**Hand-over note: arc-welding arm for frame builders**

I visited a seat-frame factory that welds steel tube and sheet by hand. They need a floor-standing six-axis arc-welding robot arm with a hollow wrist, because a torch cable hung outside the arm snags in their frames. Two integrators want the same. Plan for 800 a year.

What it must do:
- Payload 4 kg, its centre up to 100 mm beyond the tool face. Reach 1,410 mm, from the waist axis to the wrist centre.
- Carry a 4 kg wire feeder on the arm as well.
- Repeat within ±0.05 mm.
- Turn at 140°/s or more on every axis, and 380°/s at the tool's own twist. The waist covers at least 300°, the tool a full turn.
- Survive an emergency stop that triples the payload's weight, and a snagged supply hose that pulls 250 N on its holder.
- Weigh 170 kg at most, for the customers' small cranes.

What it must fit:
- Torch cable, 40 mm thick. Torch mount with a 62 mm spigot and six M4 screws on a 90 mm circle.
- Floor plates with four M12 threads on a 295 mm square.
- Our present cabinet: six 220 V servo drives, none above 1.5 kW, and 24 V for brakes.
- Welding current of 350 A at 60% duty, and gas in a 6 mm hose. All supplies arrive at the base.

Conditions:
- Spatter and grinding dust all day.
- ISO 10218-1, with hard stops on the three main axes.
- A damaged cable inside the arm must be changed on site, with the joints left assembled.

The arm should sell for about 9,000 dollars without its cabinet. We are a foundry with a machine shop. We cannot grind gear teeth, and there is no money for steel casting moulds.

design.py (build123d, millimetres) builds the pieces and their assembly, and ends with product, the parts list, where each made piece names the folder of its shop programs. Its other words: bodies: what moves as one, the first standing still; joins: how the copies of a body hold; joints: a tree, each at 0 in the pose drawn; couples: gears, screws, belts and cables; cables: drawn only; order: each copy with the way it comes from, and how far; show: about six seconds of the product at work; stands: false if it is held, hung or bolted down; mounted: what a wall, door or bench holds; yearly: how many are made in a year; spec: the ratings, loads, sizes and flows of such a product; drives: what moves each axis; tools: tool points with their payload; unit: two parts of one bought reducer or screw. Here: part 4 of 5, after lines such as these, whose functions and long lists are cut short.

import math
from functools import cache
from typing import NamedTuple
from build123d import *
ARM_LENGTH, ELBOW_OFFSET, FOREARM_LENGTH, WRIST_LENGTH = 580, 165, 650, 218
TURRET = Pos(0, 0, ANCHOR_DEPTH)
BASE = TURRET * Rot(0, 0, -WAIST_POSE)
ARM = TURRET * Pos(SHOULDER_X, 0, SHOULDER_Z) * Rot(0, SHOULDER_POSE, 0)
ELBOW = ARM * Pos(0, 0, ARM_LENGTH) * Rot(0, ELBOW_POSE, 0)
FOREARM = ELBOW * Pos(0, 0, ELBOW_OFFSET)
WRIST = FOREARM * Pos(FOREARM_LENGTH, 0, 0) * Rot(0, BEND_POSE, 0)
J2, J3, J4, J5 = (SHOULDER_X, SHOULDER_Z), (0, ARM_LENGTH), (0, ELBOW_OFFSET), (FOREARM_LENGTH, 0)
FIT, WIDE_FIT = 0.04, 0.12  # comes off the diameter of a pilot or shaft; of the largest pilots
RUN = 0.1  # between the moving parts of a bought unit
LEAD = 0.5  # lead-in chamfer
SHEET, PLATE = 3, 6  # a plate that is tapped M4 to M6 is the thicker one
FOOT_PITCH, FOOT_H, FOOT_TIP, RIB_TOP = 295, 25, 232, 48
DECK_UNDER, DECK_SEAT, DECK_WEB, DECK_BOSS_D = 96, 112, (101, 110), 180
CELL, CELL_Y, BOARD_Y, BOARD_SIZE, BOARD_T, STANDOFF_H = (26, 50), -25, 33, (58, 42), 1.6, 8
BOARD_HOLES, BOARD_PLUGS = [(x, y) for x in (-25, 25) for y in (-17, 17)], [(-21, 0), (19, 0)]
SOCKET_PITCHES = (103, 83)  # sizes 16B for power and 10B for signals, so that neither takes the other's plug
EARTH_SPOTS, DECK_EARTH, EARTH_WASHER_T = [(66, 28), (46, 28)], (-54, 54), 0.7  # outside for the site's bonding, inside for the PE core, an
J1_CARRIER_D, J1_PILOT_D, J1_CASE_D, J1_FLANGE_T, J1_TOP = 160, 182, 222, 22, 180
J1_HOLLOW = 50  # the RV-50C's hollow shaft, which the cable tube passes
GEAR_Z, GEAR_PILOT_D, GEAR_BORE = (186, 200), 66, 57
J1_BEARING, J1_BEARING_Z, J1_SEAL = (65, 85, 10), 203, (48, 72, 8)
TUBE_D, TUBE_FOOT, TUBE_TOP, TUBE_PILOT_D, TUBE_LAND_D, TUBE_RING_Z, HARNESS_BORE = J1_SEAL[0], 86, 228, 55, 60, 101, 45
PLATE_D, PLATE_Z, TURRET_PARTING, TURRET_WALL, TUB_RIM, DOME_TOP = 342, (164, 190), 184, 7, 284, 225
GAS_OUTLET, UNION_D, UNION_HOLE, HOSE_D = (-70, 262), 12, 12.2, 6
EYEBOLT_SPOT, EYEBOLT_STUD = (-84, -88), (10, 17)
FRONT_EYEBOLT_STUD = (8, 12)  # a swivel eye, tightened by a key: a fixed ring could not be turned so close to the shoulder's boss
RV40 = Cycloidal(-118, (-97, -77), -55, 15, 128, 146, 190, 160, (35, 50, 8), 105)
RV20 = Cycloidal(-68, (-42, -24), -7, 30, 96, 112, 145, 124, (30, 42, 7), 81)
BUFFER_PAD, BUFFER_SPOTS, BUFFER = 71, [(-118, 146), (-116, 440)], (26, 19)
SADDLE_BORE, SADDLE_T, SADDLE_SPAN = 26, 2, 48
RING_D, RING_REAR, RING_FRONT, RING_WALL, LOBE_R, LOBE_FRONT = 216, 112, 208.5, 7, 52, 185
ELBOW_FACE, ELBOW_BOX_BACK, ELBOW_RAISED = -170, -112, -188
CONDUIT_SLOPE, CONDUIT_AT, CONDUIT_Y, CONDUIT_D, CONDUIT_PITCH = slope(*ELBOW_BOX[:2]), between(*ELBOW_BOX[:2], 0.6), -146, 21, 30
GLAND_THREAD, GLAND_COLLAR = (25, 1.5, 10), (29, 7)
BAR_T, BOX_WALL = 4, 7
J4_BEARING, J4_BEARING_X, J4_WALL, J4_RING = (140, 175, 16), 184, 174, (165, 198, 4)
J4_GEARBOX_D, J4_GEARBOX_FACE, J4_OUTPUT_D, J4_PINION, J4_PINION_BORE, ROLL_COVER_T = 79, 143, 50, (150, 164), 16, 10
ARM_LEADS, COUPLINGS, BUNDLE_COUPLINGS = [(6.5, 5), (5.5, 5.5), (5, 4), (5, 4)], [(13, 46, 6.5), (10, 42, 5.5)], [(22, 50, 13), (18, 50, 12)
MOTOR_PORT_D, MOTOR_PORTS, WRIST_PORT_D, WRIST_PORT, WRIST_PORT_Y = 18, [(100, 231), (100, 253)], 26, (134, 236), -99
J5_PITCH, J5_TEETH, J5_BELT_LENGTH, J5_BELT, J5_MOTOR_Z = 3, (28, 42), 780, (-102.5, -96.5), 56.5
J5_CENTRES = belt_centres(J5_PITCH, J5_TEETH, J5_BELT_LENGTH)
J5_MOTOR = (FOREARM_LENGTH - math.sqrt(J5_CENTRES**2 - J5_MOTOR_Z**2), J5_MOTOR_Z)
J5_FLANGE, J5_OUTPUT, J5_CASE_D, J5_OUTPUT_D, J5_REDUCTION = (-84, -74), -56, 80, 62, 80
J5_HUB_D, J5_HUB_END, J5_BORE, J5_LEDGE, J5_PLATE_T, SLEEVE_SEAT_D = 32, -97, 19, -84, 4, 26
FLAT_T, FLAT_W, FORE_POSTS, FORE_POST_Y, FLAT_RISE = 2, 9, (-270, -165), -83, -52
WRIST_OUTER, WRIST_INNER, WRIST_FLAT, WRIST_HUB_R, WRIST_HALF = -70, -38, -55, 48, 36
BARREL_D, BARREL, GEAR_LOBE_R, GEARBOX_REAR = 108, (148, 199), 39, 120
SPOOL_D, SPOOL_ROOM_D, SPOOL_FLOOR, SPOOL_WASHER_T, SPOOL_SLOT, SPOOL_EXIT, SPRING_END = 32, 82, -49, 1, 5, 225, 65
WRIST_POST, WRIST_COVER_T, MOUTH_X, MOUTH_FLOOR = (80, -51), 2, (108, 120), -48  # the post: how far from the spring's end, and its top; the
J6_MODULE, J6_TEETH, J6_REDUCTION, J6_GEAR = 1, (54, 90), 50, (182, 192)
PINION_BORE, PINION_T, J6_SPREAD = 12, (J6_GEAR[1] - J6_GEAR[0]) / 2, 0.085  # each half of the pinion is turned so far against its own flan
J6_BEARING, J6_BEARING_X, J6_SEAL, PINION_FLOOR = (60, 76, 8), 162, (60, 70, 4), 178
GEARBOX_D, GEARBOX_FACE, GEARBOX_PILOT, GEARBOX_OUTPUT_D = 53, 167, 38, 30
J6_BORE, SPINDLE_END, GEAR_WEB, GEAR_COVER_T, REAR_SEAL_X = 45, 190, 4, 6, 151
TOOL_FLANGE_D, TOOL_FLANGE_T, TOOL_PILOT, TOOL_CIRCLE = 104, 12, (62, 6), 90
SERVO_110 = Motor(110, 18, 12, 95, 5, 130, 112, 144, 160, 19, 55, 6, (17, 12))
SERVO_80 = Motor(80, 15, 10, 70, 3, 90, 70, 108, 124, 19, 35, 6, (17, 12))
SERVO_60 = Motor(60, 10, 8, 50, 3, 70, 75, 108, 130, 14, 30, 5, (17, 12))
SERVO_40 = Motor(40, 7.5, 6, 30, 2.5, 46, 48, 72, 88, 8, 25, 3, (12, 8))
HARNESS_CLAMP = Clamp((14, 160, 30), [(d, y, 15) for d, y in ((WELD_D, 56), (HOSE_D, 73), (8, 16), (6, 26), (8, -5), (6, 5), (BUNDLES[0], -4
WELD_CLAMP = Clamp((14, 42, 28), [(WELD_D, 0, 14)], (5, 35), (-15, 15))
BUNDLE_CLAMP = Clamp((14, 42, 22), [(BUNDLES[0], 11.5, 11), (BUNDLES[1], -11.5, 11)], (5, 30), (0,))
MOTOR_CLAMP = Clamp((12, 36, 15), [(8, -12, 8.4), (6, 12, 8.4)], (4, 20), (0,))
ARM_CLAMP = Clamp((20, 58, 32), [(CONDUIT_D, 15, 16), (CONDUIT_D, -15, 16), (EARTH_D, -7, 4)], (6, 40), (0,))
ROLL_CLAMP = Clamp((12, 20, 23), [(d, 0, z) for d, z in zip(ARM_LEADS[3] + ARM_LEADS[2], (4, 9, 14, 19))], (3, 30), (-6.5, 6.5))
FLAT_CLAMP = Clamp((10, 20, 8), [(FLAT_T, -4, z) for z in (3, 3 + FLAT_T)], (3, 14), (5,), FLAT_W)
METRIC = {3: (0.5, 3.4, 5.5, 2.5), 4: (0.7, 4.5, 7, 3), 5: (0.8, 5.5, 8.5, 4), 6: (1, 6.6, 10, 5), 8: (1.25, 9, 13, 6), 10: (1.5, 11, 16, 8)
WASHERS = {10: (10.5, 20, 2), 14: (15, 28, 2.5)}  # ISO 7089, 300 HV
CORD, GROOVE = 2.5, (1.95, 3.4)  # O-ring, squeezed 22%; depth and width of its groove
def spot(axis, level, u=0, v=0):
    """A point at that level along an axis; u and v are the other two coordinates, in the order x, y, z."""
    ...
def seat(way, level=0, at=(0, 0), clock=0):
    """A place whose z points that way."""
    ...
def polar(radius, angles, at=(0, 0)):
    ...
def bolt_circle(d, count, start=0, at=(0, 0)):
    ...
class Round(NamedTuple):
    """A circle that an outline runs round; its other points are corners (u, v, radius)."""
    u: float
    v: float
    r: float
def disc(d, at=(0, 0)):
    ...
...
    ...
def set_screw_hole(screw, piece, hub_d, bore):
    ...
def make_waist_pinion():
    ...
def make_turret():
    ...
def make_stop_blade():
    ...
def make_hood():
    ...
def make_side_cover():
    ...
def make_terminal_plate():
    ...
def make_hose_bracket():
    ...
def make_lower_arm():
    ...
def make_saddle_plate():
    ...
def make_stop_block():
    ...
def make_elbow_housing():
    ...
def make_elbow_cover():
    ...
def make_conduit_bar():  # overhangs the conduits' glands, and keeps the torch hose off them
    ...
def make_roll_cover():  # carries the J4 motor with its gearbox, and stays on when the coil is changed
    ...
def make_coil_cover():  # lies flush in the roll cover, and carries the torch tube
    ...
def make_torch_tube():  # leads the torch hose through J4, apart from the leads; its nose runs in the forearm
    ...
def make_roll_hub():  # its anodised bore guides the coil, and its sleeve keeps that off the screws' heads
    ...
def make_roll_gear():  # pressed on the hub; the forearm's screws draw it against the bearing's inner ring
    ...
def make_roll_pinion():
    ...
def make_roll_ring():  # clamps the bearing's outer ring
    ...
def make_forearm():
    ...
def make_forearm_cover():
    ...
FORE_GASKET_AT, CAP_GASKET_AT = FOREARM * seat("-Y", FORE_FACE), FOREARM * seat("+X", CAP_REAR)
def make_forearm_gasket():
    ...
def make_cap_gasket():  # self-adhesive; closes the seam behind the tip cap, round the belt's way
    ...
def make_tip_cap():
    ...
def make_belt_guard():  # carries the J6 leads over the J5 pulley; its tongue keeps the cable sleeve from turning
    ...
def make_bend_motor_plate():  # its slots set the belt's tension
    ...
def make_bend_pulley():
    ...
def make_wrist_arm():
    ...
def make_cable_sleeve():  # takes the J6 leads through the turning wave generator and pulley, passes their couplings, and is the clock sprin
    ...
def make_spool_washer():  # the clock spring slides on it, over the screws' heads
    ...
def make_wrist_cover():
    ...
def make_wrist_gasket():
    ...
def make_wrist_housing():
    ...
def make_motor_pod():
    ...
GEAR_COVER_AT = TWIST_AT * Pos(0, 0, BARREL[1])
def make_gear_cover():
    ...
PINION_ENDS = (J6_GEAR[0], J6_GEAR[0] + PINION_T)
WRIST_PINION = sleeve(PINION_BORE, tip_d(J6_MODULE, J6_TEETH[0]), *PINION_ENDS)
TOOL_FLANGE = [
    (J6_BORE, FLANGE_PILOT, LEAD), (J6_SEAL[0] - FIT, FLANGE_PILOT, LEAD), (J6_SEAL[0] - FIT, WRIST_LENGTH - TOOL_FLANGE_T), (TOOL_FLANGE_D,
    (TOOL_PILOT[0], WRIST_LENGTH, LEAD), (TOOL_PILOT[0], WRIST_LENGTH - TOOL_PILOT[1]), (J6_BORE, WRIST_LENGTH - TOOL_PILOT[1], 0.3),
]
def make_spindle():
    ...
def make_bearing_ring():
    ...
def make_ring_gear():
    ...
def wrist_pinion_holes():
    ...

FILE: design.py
def make_wrist_pinion():  # one of two halves, which are turned against each other in their screw holes until the mesh has 0.02 of play, and then clamped
    return gear_piece(WRIST_PINION, J6_MODULE, J6_TEETH[0], PINION_ENDS, wrist_pinion_holes())

def tool_flange_holes():
    torch = [hole("tap", "+Z", WRIST_LENGTH, at, 4, TOOL_FLANGE_T, True) for at in bolt_circle(TOOL_CIRCLE, 6)]  # the torch mount's face: 6 x M4 on PCD 90, recess 62 H7
    marks = [h for screw in MARK_SCREWS for h in screw.tapped(TWIST_AT)] + [hole("ream", "+Z", WRIST_LENGTH, polar(TOOL_CIRCLE / 2, [30])[0], 4, 6)]
    return torch + marks + [h._replace(depth=h.depth - GEAR_WEB * h.through) for h in FLANGE_SCREWS.clear(TWIST_AT, sunk=WRIST_LENGTH - TOOL_PILOT[1] - FLANGE_SEAT)]


def make_tool_flange():
    return turned_piece(TOOL_FLANGE, tool_flange_holes())


# ================================================================ bought: servo motors
def motor_section(motor):
    """The frame's square, its corners notched for the screws."""
    a, b = motor.frame / 2, motor.frame / 2 - motor.notch
    corner = [(a, b, 1), (b, b, motor.notch / 3), (b, a, 1)]
    return [((u, v, r), (-v, u, r), (-u, -v, r), (v, -u, r))[k] for k in range(4) for u, v, r in corner]


def motor_octagon(motor, corner=0.35):
    a, b = motor.frame / 2, motor.frame / 2 - motor.notch * corner
    return [((u, v, 1), (-v, u, 1), (-u, -v, 1), (v, -u, 1))[k] for k in range(4) for u, v in ((a, b), (b, a))]


def stator_holes(motor):
    return MOTOR_CLAMP_SCREWS[1].tapped(J2_MOTOR_AT) if motor is SERVO_110 else []


def make_stator(motor, screws, place):
    with BuildPart() as stator:
        pad(motor_octagon(motor), "Z", 0, -motor.flange)
        pad(motor_section(motor), "Z", -motor.flange, -motor.stator)
        if motor is SERVO_110:
            fins = [Rot(0, 0, 90 * k) * lump(rect(motor.frame / 2 - 3, motor.frame, side * v - 1.2, side * v + 1.2), "Z", -motor.flange - 2, -motor.stator) for k in range(4) for side in (-1, 1) for v in (17, 22, 27, 32)]
            add(fins, mode=Mode.SUBTRACT)
            pad(rect(-motor.frame / 2 - 12, 2 - motor.frame / 2, -14, 14, 3), "Z", -motor.flange - 10, 8 - motor.stator)  # the leads' channel
        turned([(0, 0), (motor.pilot - FIT, 0), (motor.pilot - FIT, motor.spigot, LEAD), (0, motor.spigot)])
        pocket(disc(motor.shaft + 4 + RUN), "Z", motor.spigot, -motor.stator)
        pocket(disc(motor.frame * 0.55), "Z", -motor.flange - 4, -motor.stator + 6)
        machined(screws.clear(place) + stator_holes(motor))
    return stator.part


def socket_stubs(motor):
    for d, place in zip(motor.plugs, motor_sockets(motor)):
        pad(disc(d), "Z", -d / 3 - (0 if motor is SERVO_40 else 1.2 * (motor.plugs[0] - d)), 0.6 * d, place=place)


def socket_threads(sizes, places):
    return [{"male": True, "d": d, "pitch": 1, "from": p.position, "to": (p * Pos(0, 0, 0.6 * d)).position} for d, p in zip(sizes, places)]


def make_brake(motor):
    with BuildPart() as brake:
        pad(motor_octagon(motor, 1.65) if motor is SERVO_80 else motor_section(motor), "Z", -motor.stator, -motor.brake, edge=0.8)
        pocket(disc(motor.shaft + 4 + RUN), "Z", -motor.stator, -motor.brake)
        pocket(disc(motor.frame * 0.6), "Z", -motor.brake + 5, -motor.brake + 10)
        if motor is not SERVO_40:
            socket_stubs(motor)
    return brake.part


def make_encoder(motor):
    with BuildPart() as encoder:
        pad(disc(motor.frame * (0.76 if motor is SERVO_110 else 0.94 if motor is SERVO_80 else 0.84)), "Z", -motor.brake, -motor.encoder, draft=3, edge=motor.frame / 20)
        pocket(disc(motor.frame * 0.55), "Z", -motor.brake, -motor.brake - 9)
        if motor is SERVO_40:
            socket_stubs(motor)
    return encoder.part


def rotor_holes(motor):
    return [hole("tap", "+Z", motor.shaft_length, (0, 0), 6, 15)] if motor.shaft > 15 else []


def make_rotor(motor):
    """Shaft with its key, magnets, brake disc and code disc."""
    journal, magnets, lining, code = motor.shaft + 4, motor.frame * 0.55 - 1, motor.frame * 0.6 - 2, motor.frame * 0.45
    steps = [(journal, motor.spigot + 1, -motor.flange - 4 - RUN), (magnets, -motor.flange - 4 - RUN, -motor.stator + 6 + RUN), (journal, -motor.stator + 6 + RUN, -motor.brake + 9.5), (lining, -motor.brake + 9.5, -motor.brake + 5.5), (journal, -motor.brake + 5.5, -motor.brake - 4), (code, -motor.brake - 4, -motor.brake - 6)]
    with BuildPart() as rotor:
        turned([(0, motor.shaft_length), (motor.shaft - FIT, motor.shaft_length, LEAD), (motor.shaft - FIT, motor.spigot + 1), *((d, z) for d, *ends in steps for z in ends), (0, -motor.brake - 6)])
        keyed(motor.shaft, motor.key, motor.spigot + 6, motor.shaft_length - 2)
        machined(rotor_holes(motor))
    return rotor.part


def make_plug(d):
    """An angled, keyed plug with its coupling nut; the lead leaves along +x."""
    with BuildPart() as plug:
        turned([(d, 0), (1.3 * d, 0, 0.4), (1.3 * d, 0.7 * d, 0.4), (1.1 * d, 0.7 * d), (1.1 * d, 1.75 * d, 0.2 * d), (0, 1.75 * d), (0, 0.65 * d), (d, 0.65 * d)])
        pad(disc(0.9 * d, (0, 1.2 * d)), "X", 0, 1.3 * d, edge=0.1 * d)
    return plug.part


def make_coupling(outside, length, bore):
    """A mated pair of push-pull plugs on a lead, about its middle."""
    half = [(bore, length / 2), (bore + 2, length / 2), (outside - 1, 0.3 * length), (outside - 1, 0.15 * length), (outside, 0.15 * length)]
    return turned_piece([(d, -z) for d, z in half] + half[::-1])


# ================================================================ bought: reducers (their teeth are not drawn)
def o_ring_groove(pilot_d, level, fit=FIT):
    return [(pilot_d - fit, level - GROOVE[1] / 2), (pilot_d - 2 * GROOVE[0], level - GROOVE[1] / 2), (pilot_d - 2 * GROOVE[0], level + GROOVE[1] / 2), (pilot_d - fit, level + GROOVE[1] / 2)]


def make_o_ring(pilot_d):
    with BuildPart() as ring:
        Torus(pilot_d / 2 - GROOVE[0] + CORD / 2, CORD / 2)
    return ring.part


def races(d, z0, z1, play=0):
    """The faces between a reducer's two halves, from z0 to z1: two main bearings and the toothed ring between them."""
    a, b = z0 + (z1 - z0) * 0.3 - play, z0 + (z1 - z0) * 0.7 + play
    return [(d + 2 * play, z0), (d + 2 * play, a), (d + 8 + 2 * play, a), (d + 8 + 2 * play, b), (d + 2 * play, b), (d + 2 * play, z1)]


J1_RING_Z = PLATE_Z[0] + 8


def make_waist_case():
    low, flange = DECK_SEAT + 5, PLATE_Z[0] - J1_FLANGE_T
    outside = [(J1_PILOT_D, low, 1), (J1_PILOT_D, flange), (J1_CASE_D, flange, 1), (J1_CASE_D, PLATE_Z[0], 1), (J1_PILOT_D - WIDE_FIT, PLATE_Z[0]), *o_ring_groove(J1_PILOT_D, J1_RING_Z, WIDE_FIT), (J1_PILOT_D - WIDE_FIT, J1_TOP, 1)]
    return turned_piece(outside + races(J1_CARRIER_D, low, J1_TOP, RUN)[::-1], J1_CASE.clear(TURRET))


def make_waist_carrier():
    outside = [(J1_CARRIER_D - FIT, DECK_SEAT, 1), (J1_CARRIER_D - FIT, DECK_SEAT + 4), (J1_CARRIER_D, DECK_SEAT + 4), *races(J1_CARRIER_D, DECK_SEAT + 5, J1_TOP)[1:-1], (J1_CARRIER_D, J1_TOP - 2)]
    inside = [(GEAR_PILOT_D + 4 + RUN, J1_TOP - 2), (GEAR_PILOT_D + 4 + RUN, 150 - RUN), (J1_HOLLOW, 150 - RUN), (J1_HOLLOW, DECK_SEAT)]
    return turned_piece(outside + inside, J1_OUTPUT.tapped(BASE) + J1_DOWEL.slipped(BASE) + [hole("drill", "-Z", DECK_SEAT, J1_DRAIN_SPOT, 6, J1_TOP - DECK_SEAT)])


def make_waist_input():
    profile = [(J1_HOLLOW, 150), (GEAR_PILOT_D + 4, 150), (GEAR_PILOT_D + 4, J1_TOP - 1.5), (100, J1_TOP - 1.5), (100, GEAR_Z[0]), (GEAR_PILOT_D - FIT, GEAR_Z[0]), (GEAR_PILOT_D - FIT, GEAR_Z[0] + 3, LEAD), (J1_HOLLOW, GEAR_Z[0] + 3)]
    return turned_piece(profile, GEAR_SCREWS.tapped(TURRET, 7.5))


def make_cycloidal_case(rv, screws, place):
    front, (f0, f1) = rv.output + 4, rv.flange
    outside = [(rv.body_d, front, 1), (rv.body_d, f0), (rv.case_d, f0, LEAD), (rv.case_d, f1, LEAD), (rv.pilot_d - FIT, f1), *o_ring_groove(rv.pilot_d, f1 + 8), (rv.pilot_d - FIT, rv.back, 1)]
    return turned_piece(outside + races(rv.carrier_d, front, rv.back, RUN)[::-1], screws.clear(place))


def make_cycloidal_carrier(rv, screws, dowel, plug, place):
    grease_way = plug.holes(place, "drill", 8, 0, rv.back - seen_from(place, plug.places[0])[0].Z, True)  # from the plug in the arm through the gearing
    outside = [(rv.carrier_d - FIT, rv.output, 1), (rv.carrier_d - FIT, rv.output + 3.5), (rv.carrier_d, rv.output + 3.5), *races(rv.carrier_d, rv.output + 4, rv.back)[1:]]
    return turned_piece(outside + [(rv.seal[0] + RUN, rv.back), (rv.seal[0] + RUN, rv.output + 15 - RUN), (16, rv.output + 15 - RUN), (16, rv.output)], screws.tapped(place) + dowel.slipped(place) + grease_way)


def make_input_gear(rv, motor):
    tip, shaft_end, shoulder = rv.output + 15, rv.motor - motor.shaft_length, rv.motor - motor.spigot - 1.5
    with BuildPart() as gear:
        turned([(6.6, tip), (rv.seal[0], tip, 1), (rv.seal[0], shoulder, 1), (motor.shaft, shoulder, LEAD), (motor.shaft, shaft_end), (6.6, shaft_end)])
        keyway(motor.shaft, motor.key, shaft_end, shoulder)
    return gear.part


def make_roll_gearbox_case():
    pilot, spigot = SERVO_60.pilot - FIT, RING_REAR - 5
    outside = [(pilot, spigot, LEAD), (pilot, RING_REAR), (J4_GEARBOX_D, RING_REAR, LEAD), (J4_GEARBOX_D, J4_GEARBOX_FACE, LEAD)]
    steps = [(J4_OUTPUT_D + RUN, J4_GEARBOX_FACE, J4_GEARBOX_FACE - 5), (58 + RUN, J4_GEARBOX_FACE - 5, RING_REAR + 8), (24 + RUN, RING_REAR + 8, spigot)]
    return turned_piece(outside + [(d, z) for d, *ends in steps for z in ends], J4_GEARBOX_SCREWS.tapped(J4_GEARBOX_AT))


def make_roll_gearbox_output():
    rim, floor = RING_REAR + 8 + RUN, J4_GEARBOX_FACE - 5 - RUN
    cup = [(0, floor - 4), (56, floor - 4), (56, rim), (58, rim), (58, floor), (J4_OUTPUT_D, floor)]
    return turned_piece(cup + [(J4_OUTPUT_D, J4_PINION[0], 0.3), (J4_PINION_BORE - 0.01, J4_PINION[0]), (J4_PINION_BORE - 0.01, J4_PINION[1] - 1, LEAD), (0, J4_PINION[1] - 1)], J4_PINION_SCREWS.tapped(J4_PINION_AT))


def make_roll_gearbox_input():
    with BuildPart() as hub:
        turned([(d, RING_REAR + z) for d, z in ((SERVO_60.shaft, -6), (24, -6), (24, 9), (56 - RUN, 9), (56 - RUN, 21.5), (SERVO_60.shaft, 21.5))])
        keyway(SERVO_60.shaft, SERVO_60.key, ROLL_COVER_X, J4_GEARBOX_FACE)
    return hub.part


def make_bend_spline():
    y0, y1 = J5_FLANGE
    profile = [(J5_HUB_D + RUN, y0), (J5_CASE_D - FIT, y0, LEAD), (J5_CASE_D - FIT, y1, LEAD), (J5_OUTPUT_D + RUN, y1), (J5_OUTPUT_D + RUN, y0 + 3), (J5_HUB_D + RUN, y0 + 3)]
    return turned_piece(profile, J5_FIXED.clear(BEND_AT))


def make_bend_output():
    y0 = J5_FLANGE[0] + 3 + RUN
    profile = [(42 + RUN, y0), (J5_OUTPUT_D - FIT, y0), (J5_OUTPUT_D - FIT, J5_OUTPUT, LEAD), (J5_BORE + 5 + RUN, J5_OUTPUT), (J5_BORE + 5 + RUN, y0 + 12), (42 + RUN, y0 + 12)]
    return turned_piece(profile, J5_OUTPUT_SCREWS.tapped(J5_OUTPUT_AT) + J5_DOWEL.slipped(J5_OUTPUT_AT))


def make_bend_generator():
    y0 = J5_FLANGE[0] + 3 + RUN
    profile = [(J5_BORE, J5_HUB_END), (J5_HUB_D - FIT, J5_HUB_END, LEAD), (J5_HUB_D - FIT, y0), (42, y0), (42, y0 + 12 - RUN), (J5_BORE + 5, y0 + 12 - RUN), (J5_BORE + 5, J5_OUTPUT - 1), (J5_BORE, J5_OUTPUT - 1)]
    return turned_piece(profile, J5_PULLEY.tapped(BEND_AT))


def gearbox_holes():
    return GEARBOX_SCREWS.tapped(GEARBOX_AT) + J6_MOTOR_SCREWS.tapped(GEARBOX_AT)


def make_gearbox_case():
    outside = [(SERVO_40.pilot, GEARBOX_REAR), (GEARBOX_D, GEARBOX_REAR, LEAD), (GEARBOX_D, GEARBOX_FACE, LEAD), (GEARBOX_PILOT - FIT, GEARBOX_FACE), (GEARBOX_PILOT - FIT, PINION_FLOOR - 1, LEAD)]
    steps = [(GEARBOX_OUTPUT_D + RUN, PINION_FLOOR - 1, GEARBOX_FACE - 6), (38 + RUN, GEARBOX_FACE - 6, GEARBOX_REAR + 27), (18 + RUN, GEARBOX_REAR + 27, GEARBOX_REAR + 3)]
    return turned_piece(outside + [(d, z) for d, *ends in steps for z in ends] + [(SERVO_40.pilot, GEARBOX_REAR + 3)], gearbox_holes())


def make_gearbox_output():
    rim, floor = GEARBOX_REAR + 27 + RUN, GEARBOX_FACE - 6 - RUN
    cup = [(0, floor - 3), (36, floor - 3), (36, rim), (38, rim), (38, floor), (GEARBOX_OUTPUT_D, floor)]
    return turned_piece(cup + [(GEARBOX_OUTPUT_D, J6_GEAR[0], 0.3), (PINION_BORE - 0.01, J6_GEAR[0]), (PINION_BORE - 0.01, J6_GEAR[1] - 0.5, LEAD), (0, J6_GEAR[1] - 0.5)], PINION_SCREWS.tapped(J6_PINION_AT))


def make_gearbox_input():
    with BuildPart() as hub:
        turned([(d, GEARBOX_REAR + z) for d, z in ((SERVO_40.shaft, 3.5), (18, 3.5), (18, 28), (36 - RUN, 28), (36 - RUN, 35), (SERVO_40.shaft, 35))])
        keyway(SERVO_40.shaft, SERVO_40.key, GEARBOX_REAR, GEARBOX_REAR + 35)
    return hub.part


# ================================================================ bought: belts, bearings, seals and fittings
def make_motor_pulley(motor, pitch, teeth, belt, hub_d, screw, place):
    """A flanged pulley with key and set screw; belt: where the belt runs, from the motor's face."""
    d, z0, z1 = pulley_d(pitch, teeth), belt[0] - 0.8, belt[1] + 0.8
    with BuildPart() as pulley:
        turned([(motor.shaft, motor.spigot + 1), (hub_d, motor.spigot + 1, 0.3), (hub_d, z0 - 1), (d + 5, z0 - 1), (d + 5, z0), (d, z0), (d, z1), (d + 5, z1), (d + 5, z1 + 1), (motor.shaft, z1 + 1)])
        grooved(pitch, teeth, z0, z1)
        keyway(motor.shaft, motor.key, 0, z1 + 1)
        machined(set_screw_hole(screw, place, hub_d, motor.shaft))
    return pulley.part


def make_belt(pitch, teeth, centres, width):
    """The belt's back, from the small pulley at the origin to the large one along +x."""
    path = [Round(0, 0, pulley_d(pitch, teeth[0]) / 2), Round(centres, 0, pulley_d(pitch, teeth[1]) / 2)]
    with BuildPart() as belt:
        pad(path, "Z", 0, width, inset=-HTD[pitch][3])
        pocket(path, "Z", 0, width)
    return belt.part


def make_race(bearing, outer):
    """One ring of a bearing; the rolling elements are drawn as a band on the outer ring."""
    bore, outside, width = bearing
    track, shoulder = (bore + outside) / 2, (outside - bore) * 0.12
    if outer:
        return turned_piece([(track + shoulder, 0), (outside, 0, 0.3), (outside, width, 0.3), (track + shoulder, width), (track + shoulder, width - 2), (track - 2 * shoulder + RUN, width - 2), (track - 2 * shoulder + RUN, 2), (track + shoulder, 2)])
    groove = [(track - shoulder, 2 - RUN / 2), (track - 2 * shoulder, 2 - RUN / 2), (track - 2 * shoulder, width - 2 + RUN / 2), (track - shoulder, width - 2 + RUN / 2)]
    return turned_piece([(bore, 0, 0.3), (track - shoulder, 0), *groove, (track - shoulder, width), (bore, width, 0.3)])


def make_lip_seal(seal):
    shaft, outside, width = seal
    return turned_piece([(shaft + 1, 0), (outside, 0, 0.3), (outside, width, 0.3), (outside - 2.4, width), (outside - 2.4, 1.3), (shaft + 3, 1.3), (shaft + 2.4, width - 0.6), (shaft - 0.6, width - 1.4)])


def make_buffer():
    return turned_piece([(0, -9), (6, -9, LEAD), (6, 0), (BUFFER[0], 0), (BUFFER[0], BUFFER[1], 2.5), (0, BUFFER[1])])


def make_saddle():
    r = SADDLE_BORE / 2
    arch = lambda half, floor: [(-half, floor, 0), (half, floor, 0), Round(0, r, half)]
    with BuildPart() as saddle:
        pad(centred(SADDLE_SPAN + 13, 16, 3), "Z", 0, SADDLE_T)
        pad(arch(r + SADDLE_T, 0), "Y", -8, 8)
        pocket(arch(r, -1), "Y", -9, 9)
        for at in SADDLE_FEET:
            pocket(disc(5.5, at), "Z", -1, SADDLE_T + 1)
    return saddle.part


CELL_Z = CELL[0] / 2 + 2


def make_cell():
    with BuildPart() as cell:
        pad(disc(CELL[0], (0, CELL_Z)), "Y", -CELL[1] / 2, CELL[1] / 2, edge=1, heel=1)
    return cell.part


def make_cell_holder():
    with BuildPart() as holder:
        pad(centred(47, 10, 4), "Z", 0, HOLDER_SCREWS.grip)
        pad(centred(CELL[0] + 3, CELL[1] + 4, 1), "Z", 0, CELL_Z + 3.5)
        pocket(disc(CELL[0], (0, CELL_Z)), "Y", -CELL[1] / 2, CELL[1] / 2)
        for side in (-1, 1):
            pocket(centred(40, 13, 0, (0, side * 18.5)), "Z", 6, 30)
        machined(HOLDER_SCREWS.clear(CELL_AT))
    return holder.part


def make_socket(k, columns, rows):
    """A heavy connector's bulkhead housing, with a locking lever at each end; its fixing holes lie at its pitch by 32."""
    pitch = SOCKET_PITCHES[k]
    with BuildPart() as socket:
        pad(centred(pitch + 10, 43, 4), "Z", 0, 4)
        pad(centred(pitch - 10, 42, 5), "Z", 4, 29)
        pad(centred(pitch - 19, 34, 2), "Z", 0, -18)
        for side in (0, 180):
            pad([(pitch / 2 - 7, 14, 0), (pitch / 2 + 2, 18, 3), (pitch / 2 + 2, 42, 1), (pitch / 2 - 7, 42, 0), (pitch / 2 - 7, 39, 0), (pitch / 2 - 1, 39, 0), (pitch / 2 - 1, 22, 0), (pitch / 2 - 7, 22, 0)], "Y", -10, 10, place=Rot(0, 0, side))
        pocket(centred(pitch - 17, 35, 3), "Z", 14, 29)
        add([lump(disc(10 / rows, ((x - (columns - 1) / 2) * (pitch - 23) / columns, (y - (rows - 1) / 2) * 32 / rows)), "Z", 14, 25) for x in range(columns) for y in range(rows)])
        machined(SOCKET_SCREWS[k].clear(SOCKETS_AT[k]))
    return socket.part


def make_terminal_body():
    with BuildPart() as body:
        pad([Round(-24, 0, 9), Round(0, -0.5, 24), Round(24, 0, 9), Round(0, 0.5, 24)], "Z", 0, 6)
        turned([(0, -12), (26, -12, 1), (26, 0), (36, 0), (36, 22, 3), (0, 22)])
        pocket(disc(12), "Z", -13, 23)
        machined(TERMINAL_SCREWS[0].clear(TERMINALS_AT[0]))
    return body.part


def make_terminal_stud():
    with BuildPart() as stud:
        turned([(0, -26), (12, -26, LEAD), (12, -18), (20, -18), (20, -12), (12, -12), (12, 22), (20, 22), (20, 28), (0, 28)])
        pad(rect(-12, 12, 27, 56, 3), "X", -2.5, 2.5)
        pocket(disc(10.5, (0, 45)), "X", -3, 3)
    return stud.part


def make_eyebolt(d, length):
    with BuildPart() as eye:
        turned([(0, -length), (d, -length, LEAD), (d, 0), (25, 0), (21, 8), (0, 8)])
        add(Pos(0, 0, 23) * Rot(90, 0, 0) * Solid.make_torus(17.5, 5))
    return eye.part


def hexagon(across):
    return [(*at, 0) for at in bolt_circle(across / math.cos(math.pi / 6), 6)]


def make_gas_union():
    with BuildPart() as union:
        turned([(0, -PLATE - 10), (UNION_D, -PLATE - 10, LEAD), (UNION_D, 9, 1), (0, 9)])
        pad(hexagon(15), "Z", 0, 4)
        pocket(disc(HOSE_D), "Z", -PLATE - 11, 10)
    return union.part


def make_union_nut():
    return plate_piece(hexagon(15), 4, [], [disc(UNION_D)])


def make_grommet(d, wall, bores):
    """Sits in a hole of d in a wall that lies under z = 0, and grips a lead in each bore (diameter, place)."""
    with BuildPart() as grommet:
        turned([(0, -wall - 1.5), (d, -wall - 1.5), (d + 1.2, -wall), (d, -wall), (d, 0), (d + 3, 0), (d + 3, 2, 0.8), (0, 2)])
        for bore, at in bores:
            pocket(disc(bore, at), "Z", -wall - 2, 3)
    return grommet.part


MOUTH_LEADS = [(sum(MOUTH_X) / 2, (MOUTH_FLOOR + WRIST_INNER + side * FLAT_T) / 2) for side in (-1, 1)]


def make_wrist_grommet():
    """Fills the wrist arm's channel and the pod's mouth, 0.5 over their size a side, and bridges the gap between them."""
    with BuildPart() as grommet:
        pad(rect(*MOUTH_X, MOUTH_FLOOR, WRIST_INNER, 0.5), "Z", -WRIST_HALF - 5, 6 - WRIST_HALF, inset=-0.5)
        for at in MOUTH_LEADS:
            pocket(centred(FLAT_W, FLAT_T, 0, at), "Z", -WRIST_HALF - 6, 0)
    return grommet.part


def make_gland():
    """A conduit gland, whose claw ring locks in a corrugation."""
    (d, _, length), (collar, height) = GLAND_THREAD, GLAND_COLLAR
    return turned_piece([(CONDUIT_D, -length), (d, -length, LEAD), (d, 0), (collar, 0), (collar, height, 1), (CONDUIT_D, height)])


def make_clamp(clamp):
    length, width, height = clamp.size
    with BuildPart() as block:
        pad(centred(length, width, 2), "Z", 0, height)
        for d, *at in clamp.bores:
            pocket(centred(clamp.slot, d, 0, at) if clamp.slot else disc(d, at), "X", -length, length)
        for y in clamp.spots:
            pocket(disc(METRIC[clamp.screw[0]][1], (0, y)), "Z", 0, height)
    return block.part


def make_earth_washer():
    teeth = [(*at, 0) for k in range(12) for r, angles in ((5.5, (0, 18)), (4.2, (19, 29))) for at in polar(r, [30 * k + a for a in angles])]
    return plate_piece(teeth, EARTH_WASHER_T, [], [disc(6.4)])


def make_washer(bore, outside, thickness):
    return turned_piece(sleeve(bore, outside, 0, thickness, 0.1))


@cache
def make_dowel(d, length):
    return turned_piece([(0, 0), (d, 0, d / 10), (d, length, d / 10), (0, length)])


def make_inline_plug():
    return turned_piece([(5, 0), (13, 0, 1), (15, 6), (24, 6, 1), (24, 20, 1), (21, 20), (21, 30, 1), (13, 30), (11, 36, 1), (5, 36)])


def make_standoff(d, outside, height):
    return turned_piece([(d, 0), (outside, 0), (outside, height), (d, height)])


@cache
def make_screw(piece):
    kind, size = piece.rsplit(" M", 1)
    d, length = map(int, size.split("x"))
    _, _, head, key = METRIC[d]
    tip = [(0, -length), (d, -length, min(0.12 * d, 0.6)), (d, 0)]
    if kind in ("Set screw", "Grease plug"):
        crown, top, key = [(0, 0)], 0, d / 2
    elif kind in ("Button screw", "Low screw"):
        crown, top, key = [(1.9 * d, 0), (1.9 * d, 0.08 * d), (1.7 * d, 0.22 * d), (1.3 * d, 0.42 * d), (0.8 * d, 0.55 * d), (0, 0.55 * d)], 0.55 * d, 0.62 * d
    else:
        crown, top = [(head, 0), (head, d, d / 10), (0, d)], d
    with BuildPart() as screw:
        turned(tip + crown)
        pocket(hexagon(key), "Z", top, top - 0.45 * d)
    return screw.part

# ================================================================ assembly
def screws(piece):
    return [place * make_screw(piece) for s in Screws.sets if s.piece == piece for place in s.places]


def dowels(piece):
    return [place * Pos(0, 0, -pins.length / 2) * make_dowel(pins.d, pins.length) for pins in Dowels.sets if pins.piece == piece for place in pins.places]


def washers(screws):
    washer = make_washer(*WASHERS[screws.d])
    return [place * Pos(0, 0, -screws.lift) * washer for place in screws.places]


def belt_place(frame, way, level, small, large):
    run = seat(way).inverse() * Pos(spot(way, 0, *large) - spot(way, 0, *small))
    return frame * seat(way, level, small, math.degrees(math.atan2(run.position.Y, run.position.X)))


MOTORS_AT = [(SERVO_110, J1_MOTOR_AT), (SERVO_110, J2_MOTOR_AT), (SERVO_80, J3_MOTOR_AT), (SERVO_60, J4_MOTOR_AT), (SERVO_40, J5_MOTOR_AT), (SERVO_40, J6_MOTOR_AT)]
PLUG_TURNS = [(180, 180), (180, 180), (180, 180), (180, 180), (0, 0), (180, 180)]
PLUGS_AT = [[place * socket * Rot(0, 0, turn) for socket, turn in zip(motor_sockets(motor), turns)] for (motor, place), turns in zip(MOTORS_AT, PLUG_TURNS)]
STANDOFFS_AT = [BOARD_AT * Pos(*at, -STANDOFF_H) for at in BOARD_HOLES]
J5_BELT_RUN = [J5_LEDGE - y for y in J5_BELT[::-1]]
CONDUIT_PORTS_AT = [place * Pos(*at, 0) for place in (TURRET_CONDUIT_AT, ELBOW_CONDUIT_AT) for at in CONDUIT_SPOTS]
MOTOR_PORTS_AT, WRIST_PORT_AT = [ELBOW * seat("-Y", ELBOW_BOX_BACK - BOX_WALL, at) for at in MOTOR_PORTS], ELBOW * seat("-Y", WRIST_PORT_Y, WRIST_PORT)
WRIST_SEALS_AT = [GEAR_COVER_AT * seat("-Z", J6_SEAL[2] + 0.5), TWIST_AT * Pos(0, 0, REAR_SEAL_X)]
INLINE_AT = ELBOW * Pos(-38, 90, -62) * Rot(0, -127, 0)

# What the grommets grip, power first: (diameter, place)
J2_LEADS, MOTOR_LEADS = [(8, (-4.5, 0)), (6, (4.5, 0))], [(6, (-3, -2.6)), (5, (-3, 3.6))]
WRIST_LEADS = [(d, at) for (d, *_), at in zip(ROLL_CLAMP.bores, ((7, 3), (2, -3), (-3, 3), (-8, -3)))]


def lying(frame, x, y, z, rise, aside=0):
    """A place whose z points along a lead: rise is its angle from +x toward +z, and aside turns it toward -y."""
    return frame * Pos(x, y, z) * Rot(0, 90 - rise, 0) * Rot(aside, 0, 0)


# The couplings hang on their leads behind a cover, so that the hand lifts each out: the two bundles in the side box, J3 to J6 in the elbow box, and J6 again in the forearm's root
BUNDLE_COUPLINGS_AT = [lying(TURRET, *at) for at in ((8, -88, 228, 0, 40), (-4, -114, 236, 20, 32))]
BOX_COUPLINGS_AT = [[lying(ELBOW, *at) for at in pair] for pair in (
    ((122, -142, 192, 124), (132, -172, 180, 112)), ((130, -158, 206, 118), (114, -166, 188, 112)), ((140, -126, 188, 98), (150, -152, 206, 102)), ((160, -138, 200, 100), (150, -168, 216, 80)),
)]
ROOT_COUPLINGS_AT = [lying(FOREARM, *at) for at in ((350, -68, 4, 10), (330, -82, -16, 28))]

if __name__ == "__main__":
    stator_110, brake_110, encoder_110, rotor_110 = make_stator(SERVO_110, J2_MOTOR_SCREWS, J2_MOTOR_AT), make_brake(SERVO_110), make_encoder(SERVO_110), make_rotor(SERVO_110)
    stator_40, brake_40, encoder_40, rotor_40 = make_stator(SERVO_40, J5_MOTOR_SCREWS, J5_MOTOR_AT), make_brake(SERVO_40), make_encoder(SERVO_40), make_rotor(SERVO_40)
    anchor_washer, standoff, saddle, saddle_plate, buffer = make_anchor_washer(), make_standoff(3, 4.2, STANDOFF_H), make_saddle(), make_saddle_plate(), make_buffer()
    terminal_body, terminal_stud, plug_17, plug_12, plug_8 = make_terminal_body(), make_terminal_stud(), make_plug(17), make_plug(12), make_plug(8)
    gland, motor_clamp, roll_clamp, flat_clamp = make_gland(), make_clamp(MOTOR_CLAMP), make_clamp(ROLL_CLAMP), make_clamp(FLAT_CLAMP)
    power_coupling, signal_coupling = make_coupling(*COUPLINGS[0]), make_coupling(*COUPLINGS[1])
    motor_grommet = make_grommet(MOTOR_PORT_D, BOX_WALL + 0.4, MOTOR_LEADS)
    earth_washer, gas_union, union_nut, eyebolt = make_earth_washer(), make_gas_union(), make_union_nut(), make_eyebolt(*EYEBOLT_STUD)
    wrist_seal, wrist_pinion, power_plug_12, tube_liner = make_lip_seal(J6_SEAL), make_wrist_pinion(), make_plug(12), make_tube_liner()
    assembly = Compound(children=[
        BASE * make_base(),  # Base-1
        *[BASE * Pos(*at, FOOT_H) * anchor_washer for at in FEET],  # Anchor washer
        PANEL_AT * make_connector_panel(),  # Connector panel-1
        SOCKETS_AT[0] * make_socket(0, 8, 4),  # Heavy connector-1
        SOCKETS_AT[1] * make_socket(1, 7, 6),  # Signal connector-1
        *[place * terminal_body for place in TERMINALS_AT],  # Welding terminal body
        *[place * terminal_stud for place in TERMINALS_AT],  # Welding terminal stud
        *[s.places[0] * Pos(0, 0, -EARTH_WASHER_T) * earth_washer for s in EARTH_SCREWS],  # Earth washer
        *[place * gas_union for place in UNIONS_AT],  # Gas union
        *[place * Pos(0, 0, -PLATE - 4) * union_nut for place in UNIONS_AT],  # Union nut
        HATCH_AT * make_battery_cover(),  # Battery cover-1
        *[place * standoff for place in STANDOFFS_AT],  # Standoff
        BOARD_AT * make_battery_board(),  # Battery board-1
        CELL_AT * make_cell_holder(),  # Cell holder-1
        CELL_AT * make_cell(),  # Lithium cell-1
        *[place * saddle for place in SADDLES_AT],  # Saddle
        BASE * make_cable_tube(),  # Cable tube-1
        *[place * tube_liner for place in LINERS_AT],  # Tube liner
        HARNESS_CLAMP_AT * make_clamp(HARNESS_CLAMP),  # Harness clamp-1
        WELD_CLAMP_AT * make_clamp(WELD_CLAMP),  # Welding clamp-1
        BUNDLE_CLAMP_AT * make_clamp(BUNDLE_CLAMP),  # Bundle clamp-1
        BUNDLE_COUPLINGS_AT[0] * make_coupling(*BUNDLE_COUPLINGS[0]),  # Bundle coupling-1
        BUNDLE_COUPLINGS_AT[1] * make_coupling(*BUNDLE_COUPLINGS[1]),  # Encoder bundle coupling-1
        *[place * motor_clamp for place in MOTOR_CLAMPS_AT],  # Motor clamp
        BASE * Pos(0, 0, TUBE_RING_Z) * make_o_ring(TUBE_LAND_D),  # Tube O-ring-1
        BASE * make_waist_carrier(),  # Waist reducer carrier-1
        TURRET * make_waist_case(),  # Waist reducer case-1
        TURRET * make_waist_input(),  # Waist reducer input-1
        TURRET * Pos(0, 0, J1_RING_Z) * make_o_ring(J1_PILOT_D),  # Waist O-ring-1
        CENTRE_GEAR_AT * make_centre_gear(),  # Centre gear-1
        TURRET * Pos(0, 0, J1_BEARING_Z) * make_race(J1_BEARING, False),  # Centre bearing inner ring-1
        TURRET * Pos(0, 0, J1_BEARING_Z) * make_race(J1_BEARING, True),  # Centre bearing outer ring-1
        TURRET * seat("-Z", J1_BEARING_Z + J1_BEARING[2] + J1_SEAL[2] + 1) * make_lip_seal(J1_SEAL),  # Tube seal-1
        J1_PINION_AT * make_waist_pinion(),  # Waist pinion-1
        TURRET * make_turret(),  # Turret-1
        BLADE_AT * make_stop_blade(),  # Stop blade-1
        TURRET * make_hood(),  # Hood-1
        SIDE_COVER_AT * make_side_cover(),  # Side cover-1
        *[place * gland for place in CONDUIT_PORTS_AT],  # Conduit gland
        J2_PORT_AT * make_grommet(J2_PORT_D, TURRET_WALL + 0.4, J2_LEADS),  # Shoulder grommet-1
        *[place * motor_grommet for place in MOTOR_PORTS_AT],  # Motor grommet
        WRIST_PORT_AT * make_grommet(WRIST_PORT_D, BOX_WALL + 0.4, WRIST_LEADS),  # Roll grommet-1
        *[power * power_coupling for power, _ in (*BOX_COUPLINGS_AT, ROOT_COUPLINGS_AT)],  # Power coupling
        *[signal * signal_coupling for _, signal in (*BOX_COUPLINGS_AT, ROOT_COUPLINGS_AT)],  # Signal coupling
        INLINE_AT * make_inline_plug(),  # In-line connector-1
        TAIL_PLATE_AT * make_terminal_plate(),  # Terminal plate-1
        BRACKET_AT * make_hose_bracket(),  # Hose bracket-1
        *[place * eyebolt for place in EYEBOLTS_AT],  # Eyebolt
        FRONT_EYEBOLT_AT * make_eyebolt(*FRONT_EYEBOLT_STUD),  # Eyebolt M8-1
        *[place * stator_110 for place in (J1_MOTOR_AT, J2_MOTOR_AT)],  # Servo 110 stator
        *[place * brake_110 for place in (J1_MOTOR_AT, J2_MOTOR_AT)],  # Servo 110 brake
        *[place * encoder_110 for place in (J1_MOTOR_AT, J2_MOTOR_AT)],  # Servo 110 encoder
        *[place * rotor_110 for place in (J1_ROTOR_AT, J2_MOTOR_AT)],  # Servo 110 rotor
        J2_AT * make_cycloidal_case(RV40, J2_CASE, J2_AT),  # Shoulder reducer case-1
        J2_CARRIER_AT * make_cycloidal_carrier(RV40, J2_OUTPUT, J2_DOWEL, J2_PLUG, J2_CARRIER_AT),  # Shoulder reducer carrier-1
        J2_AT * Rot(0, 0, 90) * make_input_gear(RV40, SERVO_110),  # Shoulder reducer input-1
        J2_AT * Pos(0, 0, RV40.flange[1] + 8) * make_o_ring(RV40.pilot_d),  # Shoulder O-ring-1
        J2_AT * seat("-Z", RV40.motor - SERVO_110.spigot - 2) * make_lip_seal(RV40.seal),  # Shoulder seal-1
        ARM * make_lower_arm(),  # Lower arm-1
        *[place * saddle_plate for place in SADDLE_PLATES_AT],  # Saddle plate
        *[place * buffer for place in BUFFERS_AT],  # Buffer
        STOP_AT * make_stop_block(),  # Stop block-1
        ARM_CLAMP_AT * make_clamp(ARM_CLAMP),  # Arm clamp-1
        J3_AT * make_cycloidal_case(RV20, J3_CASE, J3_AT),  # Elbow reducer case-1
        J3_CARRIER_AT * make_cycloidal_carrier(RV20, J3_OUTPUT, J3_DOWEL, J3_PLUG, J3_CARRIER_AT),  # Elbow reducer carrier-1
        J3_AT * make_input_gear(RV20, SERVO_80),  # Elbow reducer input-1
        J3_AT * Pos(0, 0, RV20.flange[1] + 8) * make_o_ring(RV20.pilot_d),  # Elbow O-ring-1
        J3_AT * seat("-Z", RV20.motor - SERVO_80.spigot - 2) * make_lip_seal(RV20.seal),  # Elbow seal-1
        J3_MOTOR_AT * make_stator(SERVO_80, J3_MOTOR_SCREWS, J3_MOTOR_AT),  # Servo 80 stator-1
        J3_MOTOR_AT * make_brake(SERVO_80),  # Servo 80 brake-1
        J3_MOTOR_AT * make_encoder(SERVO_80),  # Servo 80 encoder-1
        J3_MOTOR_AT * make_rotor(SERVO_80),  # Servo 80 rotor-1
        ELBOW * make_elbow_housing(),  # Elbow housing-1

        ELBOW * make_elbow_cover(),  # Elbow cover-1
        BAR_AT * make_conduit_bar(),  # Conduit bar-1
        ROLL_COVER_AT * make_roll_cover(),  # Roll cover-1
        ROLL_COVER_AT * make_coil_cover(),  # Coil cover-1
        ROLL_AT * make_torch_tube(),  # Torch tube-1
        *[place * roll_clamp for place in ROLL_CLAMPS_AT],  # Roll clamp
        J4_MOTOR_AT * make_stator(SERVO_60, J4_MOTOR_SCREWS, J4_MOTOR_AT),  # Servo 60 stator-1
        J4_MOTOR_AT * make_brake(SERVO_60),  # Servo 60 brake-1
        J4_MOTOR_AT * make_encoder(SERVO_60),  # Servo 60 encoder-1
        J4_MOTOR_AT * make_rotor(SERVO_60),  # Servo 60 rotor-1
        J4_GEARBOX_AT * make_roll_gearbox_case(),  # Roll gearbox case-1
        J4_PINION_AT * make_roll_gearbox_output(),  # Roll gearbox output-1
        J4_GEARBOX_AT * make_roll_gearbox_input(),  # Roll gearbox input-1
        J4_PINION_AT * make_roll_pinion(),  # Roll pinion-1
        ROLL_GEAR_AT * make_roll_gear(),  # Roll gear-1
        ROLL_AT * make_roll_hub(),  # Roll hub-1
        ROLL_AT * Pos(0, 0, J4_BEARING_X) * make_race(J4_BEARING, False),  # Roll bearing inner ring-1
        ROLL_AT * Pos(0, 0, J4_BEARING_X) * make_race(J4_BEARING, True),  # Roll bearing outer ring-1
        ROLL_AT * make_roll_ring(),  # Roll ring-1
        FOREARM * make_forearm(),  # Forearm-1
        FORE_GASKET_AT * make_forearm_gasket(),  # Forearm gasket-1
        FORE_COVER_AT * make_forearm_cover(),  # Forearm cover-1
        CAP_GASKET_AT * make_cap_gasket(),  # Cap gasket-1
        FOREARM * make_tip_cap(),  # Tip cap-1
        GUARD_AT * make_belt_guard(),  # Belt guard-1
        *[place * flat_clamp for place in FLAT_CLAMPS_AT],  # Flat clamp
        J5_PLATE_AT * make_bend_motor_plate(),  # Bend motor plate-1
        *[place * stator_40 for place in (J5_MOTOR_AT, J6_MOTOR_AT)],  # Servo 40 stator
        *[place * brake_40 for place in (J5_MOTOR_AT, J6_MOTOR_AT)],  # Servo 40 brake
        *[place * encoder_40 for place in (J5_MOTOR_AT, J6_MOTOR_AT)],  # Servo 40 encoder
        *[place * rotor_40 for place in (J5_MOTOR_AT, J6_MOTOR_AT)],  # Servo 40 rotor
        J5_MOTOR_AT * make_motor_pulley(SERVO_40, J5_PITCH, J5_TEETH[0], J5_BELT_RUN, 19, J5_SET_SCREW, J5_MOTOR_AT),  # Bend motor pulley-1
        belt_place(FOREARM, "+Y", J5_BELT[0], J5_MOTOR, J5) * make_belt(J5_PITCH, J5_TEETH, J5_CENTRES, J5_BELT[1] - J5_BELT[0]),  # Bend belt-1
        BEND_AT * make_bend_pulley(),  # Bend pulley-1
        BEND_AT * make_bend_spline(),  # Bend circular spline-1
        J5_OUTPUT_AT * make_bend_output(),  # Bend flexspline-1
        BEND_AT * make_bend_generator(),  # Bend wave generator-1
        WRIST * make_wrist_arm(),  # Wrist arm-1
        J5_OUTPUT_AT * Pos(0, 0, SPOOL_FLOOR) * make_spool_washer(),  # Spool washer-1
        SLEEVE_AT * make_cable_sleeve(),  # Cable sleeve-1
        WRIST * make_wrist_grommet(),  # Wrist grommet-1
        WRIST_GASKET_AT * make_wrist_gasket(),  # Wrist gasket-1
        WRIST_COVER_AT * make_wrist_cover(),  # Wrist cover-1
        WRIST * make_wrist_housing(),  # Wrist housing-1
        WRIST * make_motor_pod(),  # Motor pod-1
        GEARBOX_AT * make_gearbox_case(),  # Twist gearbox case-1
        J6_PINION_AT * make_gearbox_output(),  # Twist gearbox output-1
        J6_PINION_AT * make_gearbox_input(),  # Twist gearbox input-1
        *[J6_PINION_AT * Pos(0, 0, k * PINION_T) * Rot(0, 0, turn) * wrist_pinion for k, turn in enumerate((-J6_SPREAD, J6_SPREAD))],  # Wrist pinion
        TWIST_AT * make_spindle(),  # Spindle-1
        TWIST_AT * Pos(0, 0, J6_BEARING_X) * make_race(J6_BEARING, False),  # Twist bearing inner ring-1
        TWIST_AT * Pos(0, 0, J6_BEARING_X) * make_race(J6_BEARING, True),  # Twist bearing outer ring-1
        TWIST_AT * make_bearing_ring(),  # Bearing ring-1
        TWIST_AT * make_ring_gear(),  # Ring gear-1
        GEAR_COVER_AT * make_gear_cover(),  # Gear cover-1
        *[place * wrist_seal for place in WRIST_SEALS_AT],  # Wrist seal
        TWIST_AT * make_tool_flange(),  # Tool flange-1
        *[power * plug_17 for power, _ in PLUGS_AT[:4]],  # Plug M17
        *[encoder * plug_12 for _, encoder in PLUGS_AT[:4]],  # Encoder plug M12
        *[power * power_plug_12 for power, _ in PLUGS_AT[4:]],  # Power plug M12
        *[encoder * plug_8 for _, encoder in PLUGS_AT[4:]],  # Plug M8
        *dowels("Dowel 4x10"),  # Dowel 4x10
        *dowels("Dowel 8x16"),  # Dowel 8x16
        *washers(J3_OUTPUT),  # Washer M10
        *washers(J2_OUTPUT),  # Washer M14
        *screws("Bright screw M3x4"),  # Bright screw M3x4
        *screws("Bright screw M4x16"),  # Bright screw M4x16
        *screws("Bright screw M5x8"),  # Bright screw M5x8
        *screws("Bright screw M5x12"),  # Bright screw M5x12
        *screws("Button screw M4x12"),  # Button screw M4x12
        *screws("Grease plug M6x6"),  # Grease plug M6x6
        *screws("Grease plug M8x8"),  # Grease plug M8x8
        *screws("Grease plug M10x10"),  # Grease plug M10x10
        *screws("Grease plug M12x8"),  # Grease plug M12x8
        *screws("Low screw M3x12"),  # Low screw M3x12
        *screws("Low screw M4x12"),  # Low screw M4x12
        *screws("Painted screw M3x25"),  # Painted screw M3x25
        *screws("Painted screw M4x16"),  # Painted screw M4x16
        *screws("Painted screw M4x20"),  # Painted screw M4x20
        *screws("Painted screw M6x6"),  # Painted screw M6x6
        *screws("Painted screw M6x16"),  # Painted screw M6x16
        *screws("Painted screw M8x8"),  # Painted screw M8x8
        *screws("Painted screw M10x16"),  # Painted screw M10x16
        *screws("Painted screw M10x40"),  # Painted screw M10x40
        *screws("Painted screw M14x40"),  # Painted screw M14x40
        *screws("Screw M3x6"),  # Screw M3x6
        *screws("Screw M3x8"),  # Screw M3x8
        *screws("Screw M3x10"),  # Screw M3x10
        *screws("Screw M3x12"),  # Screw M3x12
        *screws("Screw M3x14"),  # Screw M3x14
        *screws("Screw M3x16"),  # Screw M3x16
        *screws("Screw M3x25"),  # Screw M3x25
        *screws("Screw M3x30"),  # Screw M3x30
        *screws("Screw M4x10"),  # Screw M4x10
        *screws("Screw M4x12"),  # Screw M4x12
        *screws("Screw M4x16"),  # Screw M4x16
        *screws("Screw M4x20"),  # Screw M4x20
        *screws("Screw M5x10"),  # Screw M5x10
        *screws("Screw M5x12"),  # Screw M5x12
        *screws("Screw M5x14"),  # Screw M5x14
        *screws("Screw M5x25"),  # Screw M5x25
        *screws("Screw M5x30"),  # Screw M5x30
        *screws("Screw M5x35"),  # Screw M5x35
        *screws("Screw M5x40"),  # Screw M5x40
        *screws("Screw M5x70"),  # Screw M5x70
        *screws("Screw M6x8"),  # Screw M6x8
        *screws("Screw M6x20"),  # Screw M6x20
        *screws("Screw M6x25"),  # Screw M6x25
        *screws("Screw M6x30"),  # Screw M6x30
        *screws("Screw M6x40"),  # Screw M6x40
        *screws("Screw M6x60"),  # Screw M6x60
        *screws("Screw M6x75"),  # Screw M6x75
        *screws("Screw M8x10"),  # Screw M8x10
        *screws("Screw M8x25"),  # Screw M8x25
        *screws("Screw M8x35"),  # Screw M8x35
        *screws("Screw M10x30"),  # Screw M10x30
        *screws("Screw M12x45"),  # Screw M12x45
        *screws("Set screw M3x5"),  # Set screw M3x5
        *screws("Set screw M6x8"),  # Set screw M6x8
    ])


# ================================================================ product
ORANGE, BLACK, GREY, RUBBER = "#ee4a22 paint", "black paint", "#a49ca2 paint", "black rubber"
IRON, CAST_ALLOY, STEEL_SHEET, MILD_STEEL, ALLOY_SHEET = "ductile iron", "aluminium A356", "steel DC01", "mild steel S235", "aluminium 5052-H32"
ALLOY_BAR, CARBON_STEEL, BLADE_STEEL, ACETAL, GASKET_RUBBER, SEAL_FOAM = "aluminium 6061-T6", "steel C45", "structural steel S355", "acetal (POM)", "rubber NBR", "foam"
GEAR_STEEL = "alloy steel 42CrMo4"  # bought hardened and tempered, and hobbed last: the shop grinds no flanks, and a quench would spoil them


def made(material, *finishes_and_names):
    return {name: {"folder": name.lower().replace(" ", "_"), "material": material, "finish": finish} for finish, *names in finishes_and_names for name in names}


def unit(name, **parts):
    """The parts of one bought unit: (finish, grams, tapped holes or threads)."""
    return {part.replace("_", " "): bought(name, *facts) for part, facts in parts.items()}


def bought(name, finish, grams, tapped=(), material="steel"):
    listed = [t for t in tapped if isinstance(t, dict)] + threads([t for t in tapped if isinstance(t, Hole)])
    return {"bought": name, "finish": finish, "material": material, "grams": grams, **({"threads": listed} if listed else {})}


def servo(motor, name, grams, end=BLACK):
    stem, sockets, small = f"Servo {motor.frame} ", socket_threads(motor.plugs, motor_sockets(motor)), motor is SERVO_40
    return {
        stem + "stator": bought(name, BLACK, grams[0], stator_holes(motor), "aluminium"), stem + "rotor": bought(name, "steel", grams[1], rotor_holes(motor)),
        stem + "brake": bought(name, end, grams[2], () if small else sockets), stem + "encoder": bought(name, end, grams[3], sockets if small else (), "aluminium"),
    }


def servo_copies(frame, k=1, parts=("stator", "brake", "encoder")):
    return [f"Servo {frame} {part}-{k}" for part in parts]


def stud(d, length, pitch):
    return [{"male": True, "d": d, "pitch": pitch, "from": [0, 0, 0], "to": [0, 0, -length]}]


def cable_clamp(clamp, grams):
    return bought("split cable clamp for leads of " + ", ".join(f"{clamp.slot:g} x " * bool(clamp.slot) + f"{d:g}" for d, *_ in clamp.bores), "black plastic", grams, (), "PP")


def plug(name, d, grams):
    return bought(name, "black plastic", grams, [{"male": False, "d": d, "pitch": 1, "from": [0, 0, 0], "to": [0, 0, 0.65 * d]}], "PA6")


def split_grommet(d, leads, grams):
    return bought(f"split multi-hole cable grommet {d}, for leads of " + ", ".join(f"{bore:g}" for bore, _ in leads), RUBBER, grams, (), "rubber EPDM")


SCREW_KINDS = {"Screw": ("ISO4762", "blackened steel"), "Bright screw": ("ISO4762", "zinc steel"), "Painted screw": ("ISO4762", ORANGE), "Button screw": ("ISO7380", ORANGE), "Low screw": ("ISO7380", "blackened steel"), "Set screw": ("ISO4026", "blackened steel"), "Grease plug": ("ISO4026", ORANGE)}

PIECES = {
    **made(IRON, (ORANGE, "Base", "Turret")),
    **made(CAST_ALLOY, (ORANGE, "Hood", "Lower arm", "Elbow housing", "Elbow cover", "Forearm", "Forearm cover", "Tip cap", "Wrist arm", "Wrist housing", "Motor pod")),
    **made(STEEL_SHEET, (ORANGE, "Battery cover")),
    **made(MILD_STEEL, (ORANGE, "Connector panel", "Side cover", "Terminal plate"), (BLACK, "Hose bracket", "Saddle plate", "Conduit bar"), ("zinc steel", "Bend motor plate")),
    **made(BLADE_STEEL, ("zinc steel", "Stop blade")),
    **made(ALLOY_SHEET, (ORANGE, "Roll cover", "Coil cover", "Wrist cover", "Gear cover"), ("aluminium", "Belt guard")),
    **made(ALLOY_BAR, ("aluminium", "Roll hub", "Bend pulley")),
    **made(CARBON_STEEL, ("blackened steel", "Anchor washer", "Stop block", "Tool flange", "Roll ring", "Bearing ring"), ("zinc steel", "Cable tube"), ("steel", "Spindle")),
    **made(GEAR_STEEL, ("steel", "Centre gear", "Waist pinion", "Roll gear", "Roll pinion", "Ring gear", "Wrist pinion")),
    **made(ACETAL, ("black plastic", "Torch tube", "Tube liner", "Cable sleeve", "Spool washer")),
    **made(GASKET_RUBBER, (RUBBER, "Forearm gasket", "Wrist gasket")),
    **made(SEAL_FOAM, (RUBBER, "Cap gasket")),
    **made("FR4", ("green", "Battery board")),
    **servo(SERVO_110, "AC servo motor 1.5 kW 5 Nm 3000 rpm 220 V 6 A, 110 frame, 24 V brake 10 Nm, absolute encoder", (4300, 1500, 1200, 250)),
    **servo(SERVO_80, "AC servo motor 750 W 2.4 Nm 220 V 4 A, 80 frame, 24 V brake 4 Nm, absolute encoder", (1600, 600, 700, 120), GREY),
    **servo(SERVO_60, "AC servo motor 400 W 1.27 Nm 220 V 2.8 A, 60 frame, 24 V brake 1.5 Nm, absolute encoder", (900, 300, 420, 80)),
    **servo(SERVO_40, "AC servo motor 100 W 0.32 Nm 220 V 1.1 A, 40 frame, 24 V brake 0.4 Nm, absolute encoder", (330, 100, 180, 40)),
    **unit("hollow cycloidal reducer RV-50C with main bearings", Waist_reducer_case=("steel", 4700), Waist_reducer_carrier=("steel", 9200, J1_OUTPUT.tapped(BASE)), Waist_reducer_input=("steel", 700, GEAR_SCREWS.tapped(TURRET, 7.5))),
    **unit("cycloidal reducer RV-40E-105 with main bearings", Shoulder_reducer_case=(ORANGE, 3300), Shoulder_reducer_carrier=("steel", 6000, J2_OUTPUT.tapped(J2_CARRIER_AT)), Shoulder_reducer_input=("steel", 600)),
    **unit("cycloidal reducer RV-20E-81 with main bearings", Elbow_reducer_case=(ORANGE, 1700), Elbow_reducer_carrier=("steel", 3000, J3_OUTPUT.tapped(J3_CARRIER_AT)), Elbow_reducer_input=("steel", 330)),
    **unit("strain wave gearbox size 17, 50:1, with output flange and bearing", Roll_gearbox_case=("steel", 560, J4_GEARBOX_SCREWS.tapped(J4_GEARBOX_AT)), Roll_gearbox_output=("steel", 300, J4_PINION_SCREWS.tapped(J4_PINION_AT)), Roll_gearbox_input=("steel", 90)),
    **unit("hollow strain wave reducer size 17, high torque, 80:1, with crossed-roller bearing", Bend_circular_spline=("steel", 200), Bend_flexspline=("steel", 380, J5_OUTPUT_SCREWS.tapped(J5_OUTPUT_AT)), Bend_wave_generator=("steel", 170, J5_PULLEY.tapped(BEND_AT))),
    **unit("strain wave gearbox size 14, 50:1, with output flange and bearing", Twist_gearbox_case=("steel", 290, gearbox_holes()), Twist_gearbox_output=("steel", 130, PINION_SCREWS.tapped(J6_PINION_AT)), Twist_gearbox_input=("steel", 35)),
    **unit("ball bearing 6813, 65 x 85 x 10", Centre_bearing_inner_ring=("steel", 50), Centre_bearing_outer_ring=("steel", 80)),
    **unit("crossed-roller bearing RB14016UU, 140 x 175 x 16, sealed", Roll_bearing_inner_ring=("steel", 400), Roll_bearing_outer_ring=("steel", 600)),
    **unit("crossed-roller bearing RA6008, 60 x 76 x 8", Twist_bearing_inner_ring=("steel", 35), Twist_bearing_outer_ring=("steel", 55)),
    **unit("welding current feed-through terminal 400 A", Welding_terminal_body=("black plastic", 45, (), "bakelite"), Welding_terminal_stud=("tin", 100, (), "copper")),
    "Bend motor pulley": bought(f"timing pulley HTD {J5_TEETH[0]}-3M-6, bore 8", "aluminium", 16, set_screw_hole(J5_SET_SCREW, J5_MOTOR_AT, 19, SERVO_40.shaft), "aluminium"),
    "Bend belt": bought(f"toothed belt HTD {J5_BELT_LENGTH}-3M-6", RUBBER, 11, (), "rubber CR"),
